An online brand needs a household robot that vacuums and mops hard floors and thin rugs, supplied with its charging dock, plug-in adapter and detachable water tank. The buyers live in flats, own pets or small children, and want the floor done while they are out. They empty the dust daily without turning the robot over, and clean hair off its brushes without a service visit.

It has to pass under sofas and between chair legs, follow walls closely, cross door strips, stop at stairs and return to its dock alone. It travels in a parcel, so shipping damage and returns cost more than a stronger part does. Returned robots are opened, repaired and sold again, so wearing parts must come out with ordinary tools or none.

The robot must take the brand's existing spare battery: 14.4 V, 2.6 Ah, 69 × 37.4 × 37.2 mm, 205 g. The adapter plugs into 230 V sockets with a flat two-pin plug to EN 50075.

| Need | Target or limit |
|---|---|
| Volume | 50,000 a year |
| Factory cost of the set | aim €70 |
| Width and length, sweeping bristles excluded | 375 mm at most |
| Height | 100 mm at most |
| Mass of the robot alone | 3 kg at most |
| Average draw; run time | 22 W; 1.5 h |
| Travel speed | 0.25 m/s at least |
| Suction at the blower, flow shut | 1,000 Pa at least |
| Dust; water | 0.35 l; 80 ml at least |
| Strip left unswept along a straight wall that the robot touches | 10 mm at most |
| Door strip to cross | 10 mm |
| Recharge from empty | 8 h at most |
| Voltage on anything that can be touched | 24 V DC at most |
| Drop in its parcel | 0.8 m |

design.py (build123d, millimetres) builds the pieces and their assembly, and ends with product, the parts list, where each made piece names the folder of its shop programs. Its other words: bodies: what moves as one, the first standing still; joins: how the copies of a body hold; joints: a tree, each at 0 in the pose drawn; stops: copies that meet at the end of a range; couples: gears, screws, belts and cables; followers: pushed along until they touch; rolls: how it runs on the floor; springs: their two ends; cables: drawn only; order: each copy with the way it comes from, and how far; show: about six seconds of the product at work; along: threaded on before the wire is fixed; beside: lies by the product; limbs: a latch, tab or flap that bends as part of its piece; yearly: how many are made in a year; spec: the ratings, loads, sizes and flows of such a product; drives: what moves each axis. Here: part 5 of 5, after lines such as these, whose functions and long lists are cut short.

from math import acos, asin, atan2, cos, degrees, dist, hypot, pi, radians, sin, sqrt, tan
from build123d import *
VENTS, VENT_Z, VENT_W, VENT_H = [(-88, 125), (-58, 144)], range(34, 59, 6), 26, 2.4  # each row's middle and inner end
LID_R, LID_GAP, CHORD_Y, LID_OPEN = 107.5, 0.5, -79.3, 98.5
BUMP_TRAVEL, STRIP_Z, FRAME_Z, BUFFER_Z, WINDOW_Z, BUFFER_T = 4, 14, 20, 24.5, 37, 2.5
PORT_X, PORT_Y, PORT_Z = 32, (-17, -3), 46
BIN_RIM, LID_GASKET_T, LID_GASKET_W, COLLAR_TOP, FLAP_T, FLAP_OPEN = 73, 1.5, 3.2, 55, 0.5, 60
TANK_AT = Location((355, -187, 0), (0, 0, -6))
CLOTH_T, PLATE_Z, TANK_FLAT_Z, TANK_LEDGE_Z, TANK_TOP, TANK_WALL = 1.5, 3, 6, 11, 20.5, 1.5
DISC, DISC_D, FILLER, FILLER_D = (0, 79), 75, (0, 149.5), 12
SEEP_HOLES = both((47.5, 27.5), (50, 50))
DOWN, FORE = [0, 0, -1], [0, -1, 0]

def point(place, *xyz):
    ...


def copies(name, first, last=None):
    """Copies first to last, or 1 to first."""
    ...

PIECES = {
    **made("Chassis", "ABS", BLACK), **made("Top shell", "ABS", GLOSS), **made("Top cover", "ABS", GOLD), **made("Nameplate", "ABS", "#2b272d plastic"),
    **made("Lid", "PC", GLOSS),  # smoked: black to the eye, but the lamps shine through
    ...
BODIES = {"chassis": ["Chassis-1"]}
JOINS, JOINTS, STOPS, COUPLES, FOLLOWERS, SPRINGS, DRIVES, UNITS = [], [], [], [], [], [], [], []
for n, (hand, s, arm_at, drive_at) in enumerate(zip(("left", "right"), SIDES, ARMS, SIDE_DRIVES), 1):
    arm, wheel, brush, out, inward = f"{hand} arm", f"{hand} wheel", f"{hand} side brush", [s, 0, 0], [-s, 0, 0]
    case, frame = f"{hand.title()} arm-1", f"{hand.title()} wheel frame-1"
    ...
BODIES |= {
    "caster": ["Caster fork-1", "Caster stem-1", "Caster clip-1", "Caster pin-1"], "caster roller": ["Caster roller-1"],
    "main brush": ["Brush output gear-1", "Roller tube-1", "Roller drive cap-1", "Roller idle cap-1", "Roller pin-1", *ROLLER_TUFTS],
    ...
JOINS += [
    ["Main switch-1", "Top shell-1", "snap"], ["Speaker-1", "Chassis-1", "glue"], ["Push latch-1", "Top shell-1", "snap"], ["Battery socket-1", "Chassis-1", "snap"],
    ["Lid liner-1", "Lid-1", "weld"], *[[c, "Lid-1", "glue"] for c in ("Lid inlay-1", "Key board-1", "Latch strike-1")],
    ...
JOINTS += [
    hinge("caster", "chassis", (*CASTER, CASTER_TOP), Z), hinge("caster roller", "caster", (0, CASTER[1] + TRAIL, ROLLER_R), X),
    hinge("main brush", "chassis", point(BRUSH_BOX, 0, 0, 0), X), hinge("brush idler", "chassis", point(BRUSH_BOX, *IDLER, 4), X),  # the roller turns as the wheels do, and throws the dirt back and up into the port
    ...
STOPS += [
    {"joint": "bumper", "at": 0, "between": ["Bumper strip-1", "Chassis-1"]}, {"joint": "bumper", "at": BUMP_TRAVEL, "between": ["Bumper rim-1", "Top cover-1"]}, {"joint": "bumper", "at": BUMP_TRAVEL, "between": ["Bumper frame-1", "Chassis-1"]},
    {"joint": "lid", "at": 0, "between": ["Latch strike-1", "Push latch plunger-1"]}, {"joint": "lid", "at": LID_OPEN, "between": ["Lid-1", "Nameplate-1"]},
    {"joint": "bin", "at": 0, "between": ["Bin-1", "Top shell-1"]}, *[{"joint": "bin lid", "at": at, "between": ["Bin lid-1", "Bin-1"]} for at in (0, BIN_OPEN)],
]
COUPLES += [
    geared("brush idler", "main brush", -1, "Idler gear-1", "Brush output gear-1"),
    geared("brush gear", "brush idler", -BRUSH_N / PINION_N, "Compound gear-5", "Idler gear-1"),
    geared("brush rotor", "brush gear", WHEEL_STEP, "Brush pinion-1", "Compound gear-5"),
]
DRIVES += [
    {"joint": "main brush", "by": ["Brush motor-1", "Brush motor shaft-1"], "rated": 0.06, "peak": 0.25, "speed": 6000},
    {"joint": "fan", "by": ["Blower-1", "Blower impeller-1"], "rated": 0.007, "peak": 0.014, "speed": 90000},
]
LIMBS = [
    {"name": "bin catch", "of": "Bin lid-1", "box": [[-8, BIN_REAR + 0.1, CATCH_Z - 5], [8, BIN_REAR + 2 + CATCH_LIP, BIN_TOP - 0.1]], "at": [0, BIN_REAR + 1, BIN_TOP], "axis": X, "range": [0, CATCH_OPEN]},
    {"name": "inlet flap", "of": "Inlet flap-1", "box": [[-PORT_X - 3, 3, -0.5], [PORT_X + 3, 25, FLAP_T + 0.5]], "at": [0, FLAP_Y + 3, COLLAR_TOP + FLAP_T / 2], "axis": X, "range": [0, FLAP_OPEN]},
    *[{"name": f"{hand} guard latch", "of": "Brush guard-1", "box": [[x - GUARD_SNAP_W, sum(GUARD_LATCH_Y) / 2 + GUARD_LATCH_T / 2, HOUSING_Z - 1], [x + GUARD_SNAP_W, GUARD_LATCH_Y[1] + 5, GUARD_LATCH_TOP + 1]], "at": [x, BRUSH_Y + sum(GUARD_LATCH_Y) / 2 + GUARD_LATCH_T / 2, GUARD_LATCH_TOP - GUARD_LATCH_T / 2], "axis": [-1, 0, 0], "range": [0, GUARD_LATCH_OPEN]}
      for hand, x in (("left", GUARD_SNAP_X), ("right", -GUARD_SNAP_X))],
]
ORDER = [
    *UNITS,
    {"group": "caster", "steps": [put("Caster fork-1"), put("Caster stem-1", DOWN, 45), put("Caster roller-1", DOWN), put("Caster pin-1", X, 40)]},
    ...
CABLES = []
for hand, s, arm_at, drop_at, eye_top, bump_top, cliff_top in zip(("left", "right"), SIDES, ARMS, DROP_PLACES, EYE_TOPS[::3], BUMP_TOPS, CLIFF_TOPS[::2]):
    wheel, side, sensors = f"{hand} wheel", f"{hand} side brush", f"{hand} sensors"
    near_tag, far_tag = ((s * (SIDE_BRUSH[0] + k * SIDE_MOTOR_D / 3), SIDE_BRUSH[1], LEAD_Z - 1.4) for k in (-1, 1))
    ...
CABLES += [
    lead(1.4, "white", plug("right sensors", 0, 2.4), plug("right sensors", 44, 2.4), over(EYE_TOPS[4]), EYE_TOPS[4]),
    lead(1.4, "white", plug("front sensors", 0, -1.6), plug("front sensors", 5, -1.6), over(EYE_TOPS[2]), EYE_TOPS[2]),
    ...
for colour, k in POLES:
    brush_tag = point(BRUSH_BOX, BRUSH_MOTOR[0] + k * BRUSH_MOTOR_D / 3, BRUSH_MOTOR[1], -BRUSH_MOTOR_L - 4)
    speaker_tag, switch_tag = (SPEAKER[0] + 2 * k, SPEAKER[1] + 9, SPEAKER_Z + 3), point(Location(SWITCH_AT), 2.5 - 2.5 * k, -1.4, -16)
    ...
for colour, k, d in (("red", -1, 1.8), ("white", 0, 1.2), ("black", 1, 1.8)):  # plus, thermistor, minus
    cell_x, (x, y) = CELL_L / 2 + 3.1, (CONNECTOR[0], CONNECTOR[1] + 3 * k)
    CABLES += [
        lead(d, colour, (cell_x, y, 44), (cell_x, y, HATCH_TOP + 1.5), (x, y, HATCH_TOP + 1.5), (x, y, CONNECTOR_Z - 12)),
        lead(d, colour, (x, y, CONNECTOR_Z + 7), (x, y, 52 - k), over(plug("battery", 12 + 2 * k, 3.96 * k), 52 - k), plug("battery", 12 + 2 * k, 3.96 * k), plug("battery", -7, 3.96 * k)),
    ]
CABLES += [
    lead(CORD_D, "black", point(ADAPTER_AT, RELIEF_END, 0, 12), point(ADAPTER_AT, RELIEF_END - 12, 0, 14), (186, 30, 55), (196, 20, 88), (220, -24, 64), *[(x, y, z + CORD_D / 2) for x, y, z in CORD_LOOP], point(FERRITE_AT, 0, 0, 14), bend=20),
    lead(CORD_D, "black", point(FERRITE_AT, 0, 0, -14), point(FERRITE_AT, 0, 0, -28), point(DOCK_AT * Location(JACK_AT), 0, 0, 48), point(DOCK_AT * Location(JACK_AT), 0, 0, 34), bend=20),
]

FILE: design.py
ACCESSORIES = [
    "Dock base-1", "Dock window cover-1", "Dock sole-1", "Dock board-1", "Beam guide-1", "Dock socket-1", "Dock socket nut-1", "Barrel plug-1", "Adapter-1", "Cord ferrite-1",
    *[c for name in ("Dock cover screw", "Dock plunger", "Dock contact", "Dock spring", "Dock board screw", "Adapter pin", "Wick", "Tank grip", "Tank post washer", "Tank post screw") for c in copies(name, 2)], *copies("Hook pad", 4), *copies("Dock sole screw", 4), *copies("Dock foot", 4),
    "Tank plate-1", "Tank top-1", "Fill plug-1", "Tank disc-1", "Mop cloth-1",
]

product = {
    "name": "Duoro Xclean robot vacuum and mop",
    "yearly": 50000,
    "pieces": PIECES, "bodies": BODIES, "joins": JOINS, "joints": JOINTS, "stops": STOPS, "couples": COUPLES, "followers": FOLLOWERS, "springs": SPRINGS, "drives": DRIVES,
    "limbs": LIMBS,
    "rolls": {"along": FORE, "wheels": [["left wheel", "Tyre-1"], ["right wheel", "Tyre-2"], ["caster roller", "Caster roller-1"]]},
    "cables": CABLES,
    "order": ORDER,
    "beside": ACCESSORIES,
    "show": [
        {"move": {"roll": 250, "left side brush": 1440, "right side brush": 1440, "main brush": 2880, "fan": 5760}, "seconds": 2.5, "steady": True},
        {"move": {"bumper": BUMP_TRAVEL}, "seconds": 0.3},
        {"move": {"roll": 0, "bumper": 0, "left side brush": 2160, "right side brush": 2160, "main brush": 4320, "fan": 8640}, "seconds": 1.5},
        {"move": {"lid": LID_OPEN}, "seconds": 1},
        {"move": {"bin": 65}, "seconds": 1},
    ],
    "spec": {
        "grams": 2500,
        "volts": 14.4, "watts": 22, "run_hours": 1.5,
        "flows": [
            {"of": "air", "in": [0, sum(PORT_Y) / 2, PORT_Z - 3], "out": [VENTS[1][0], VENTS[1][1] + 9, VENT_Z[2]], "open": {"inlet flap": FLAP_OPEN}},
            {"of": "water", "in": point(TANK_AT, *FILLER, TANK_LEDGE_Z), "out": point(TANK_AT, *SEEP_HOLES[0], CLOTH_T + 0.7)},
        ],
    },
}
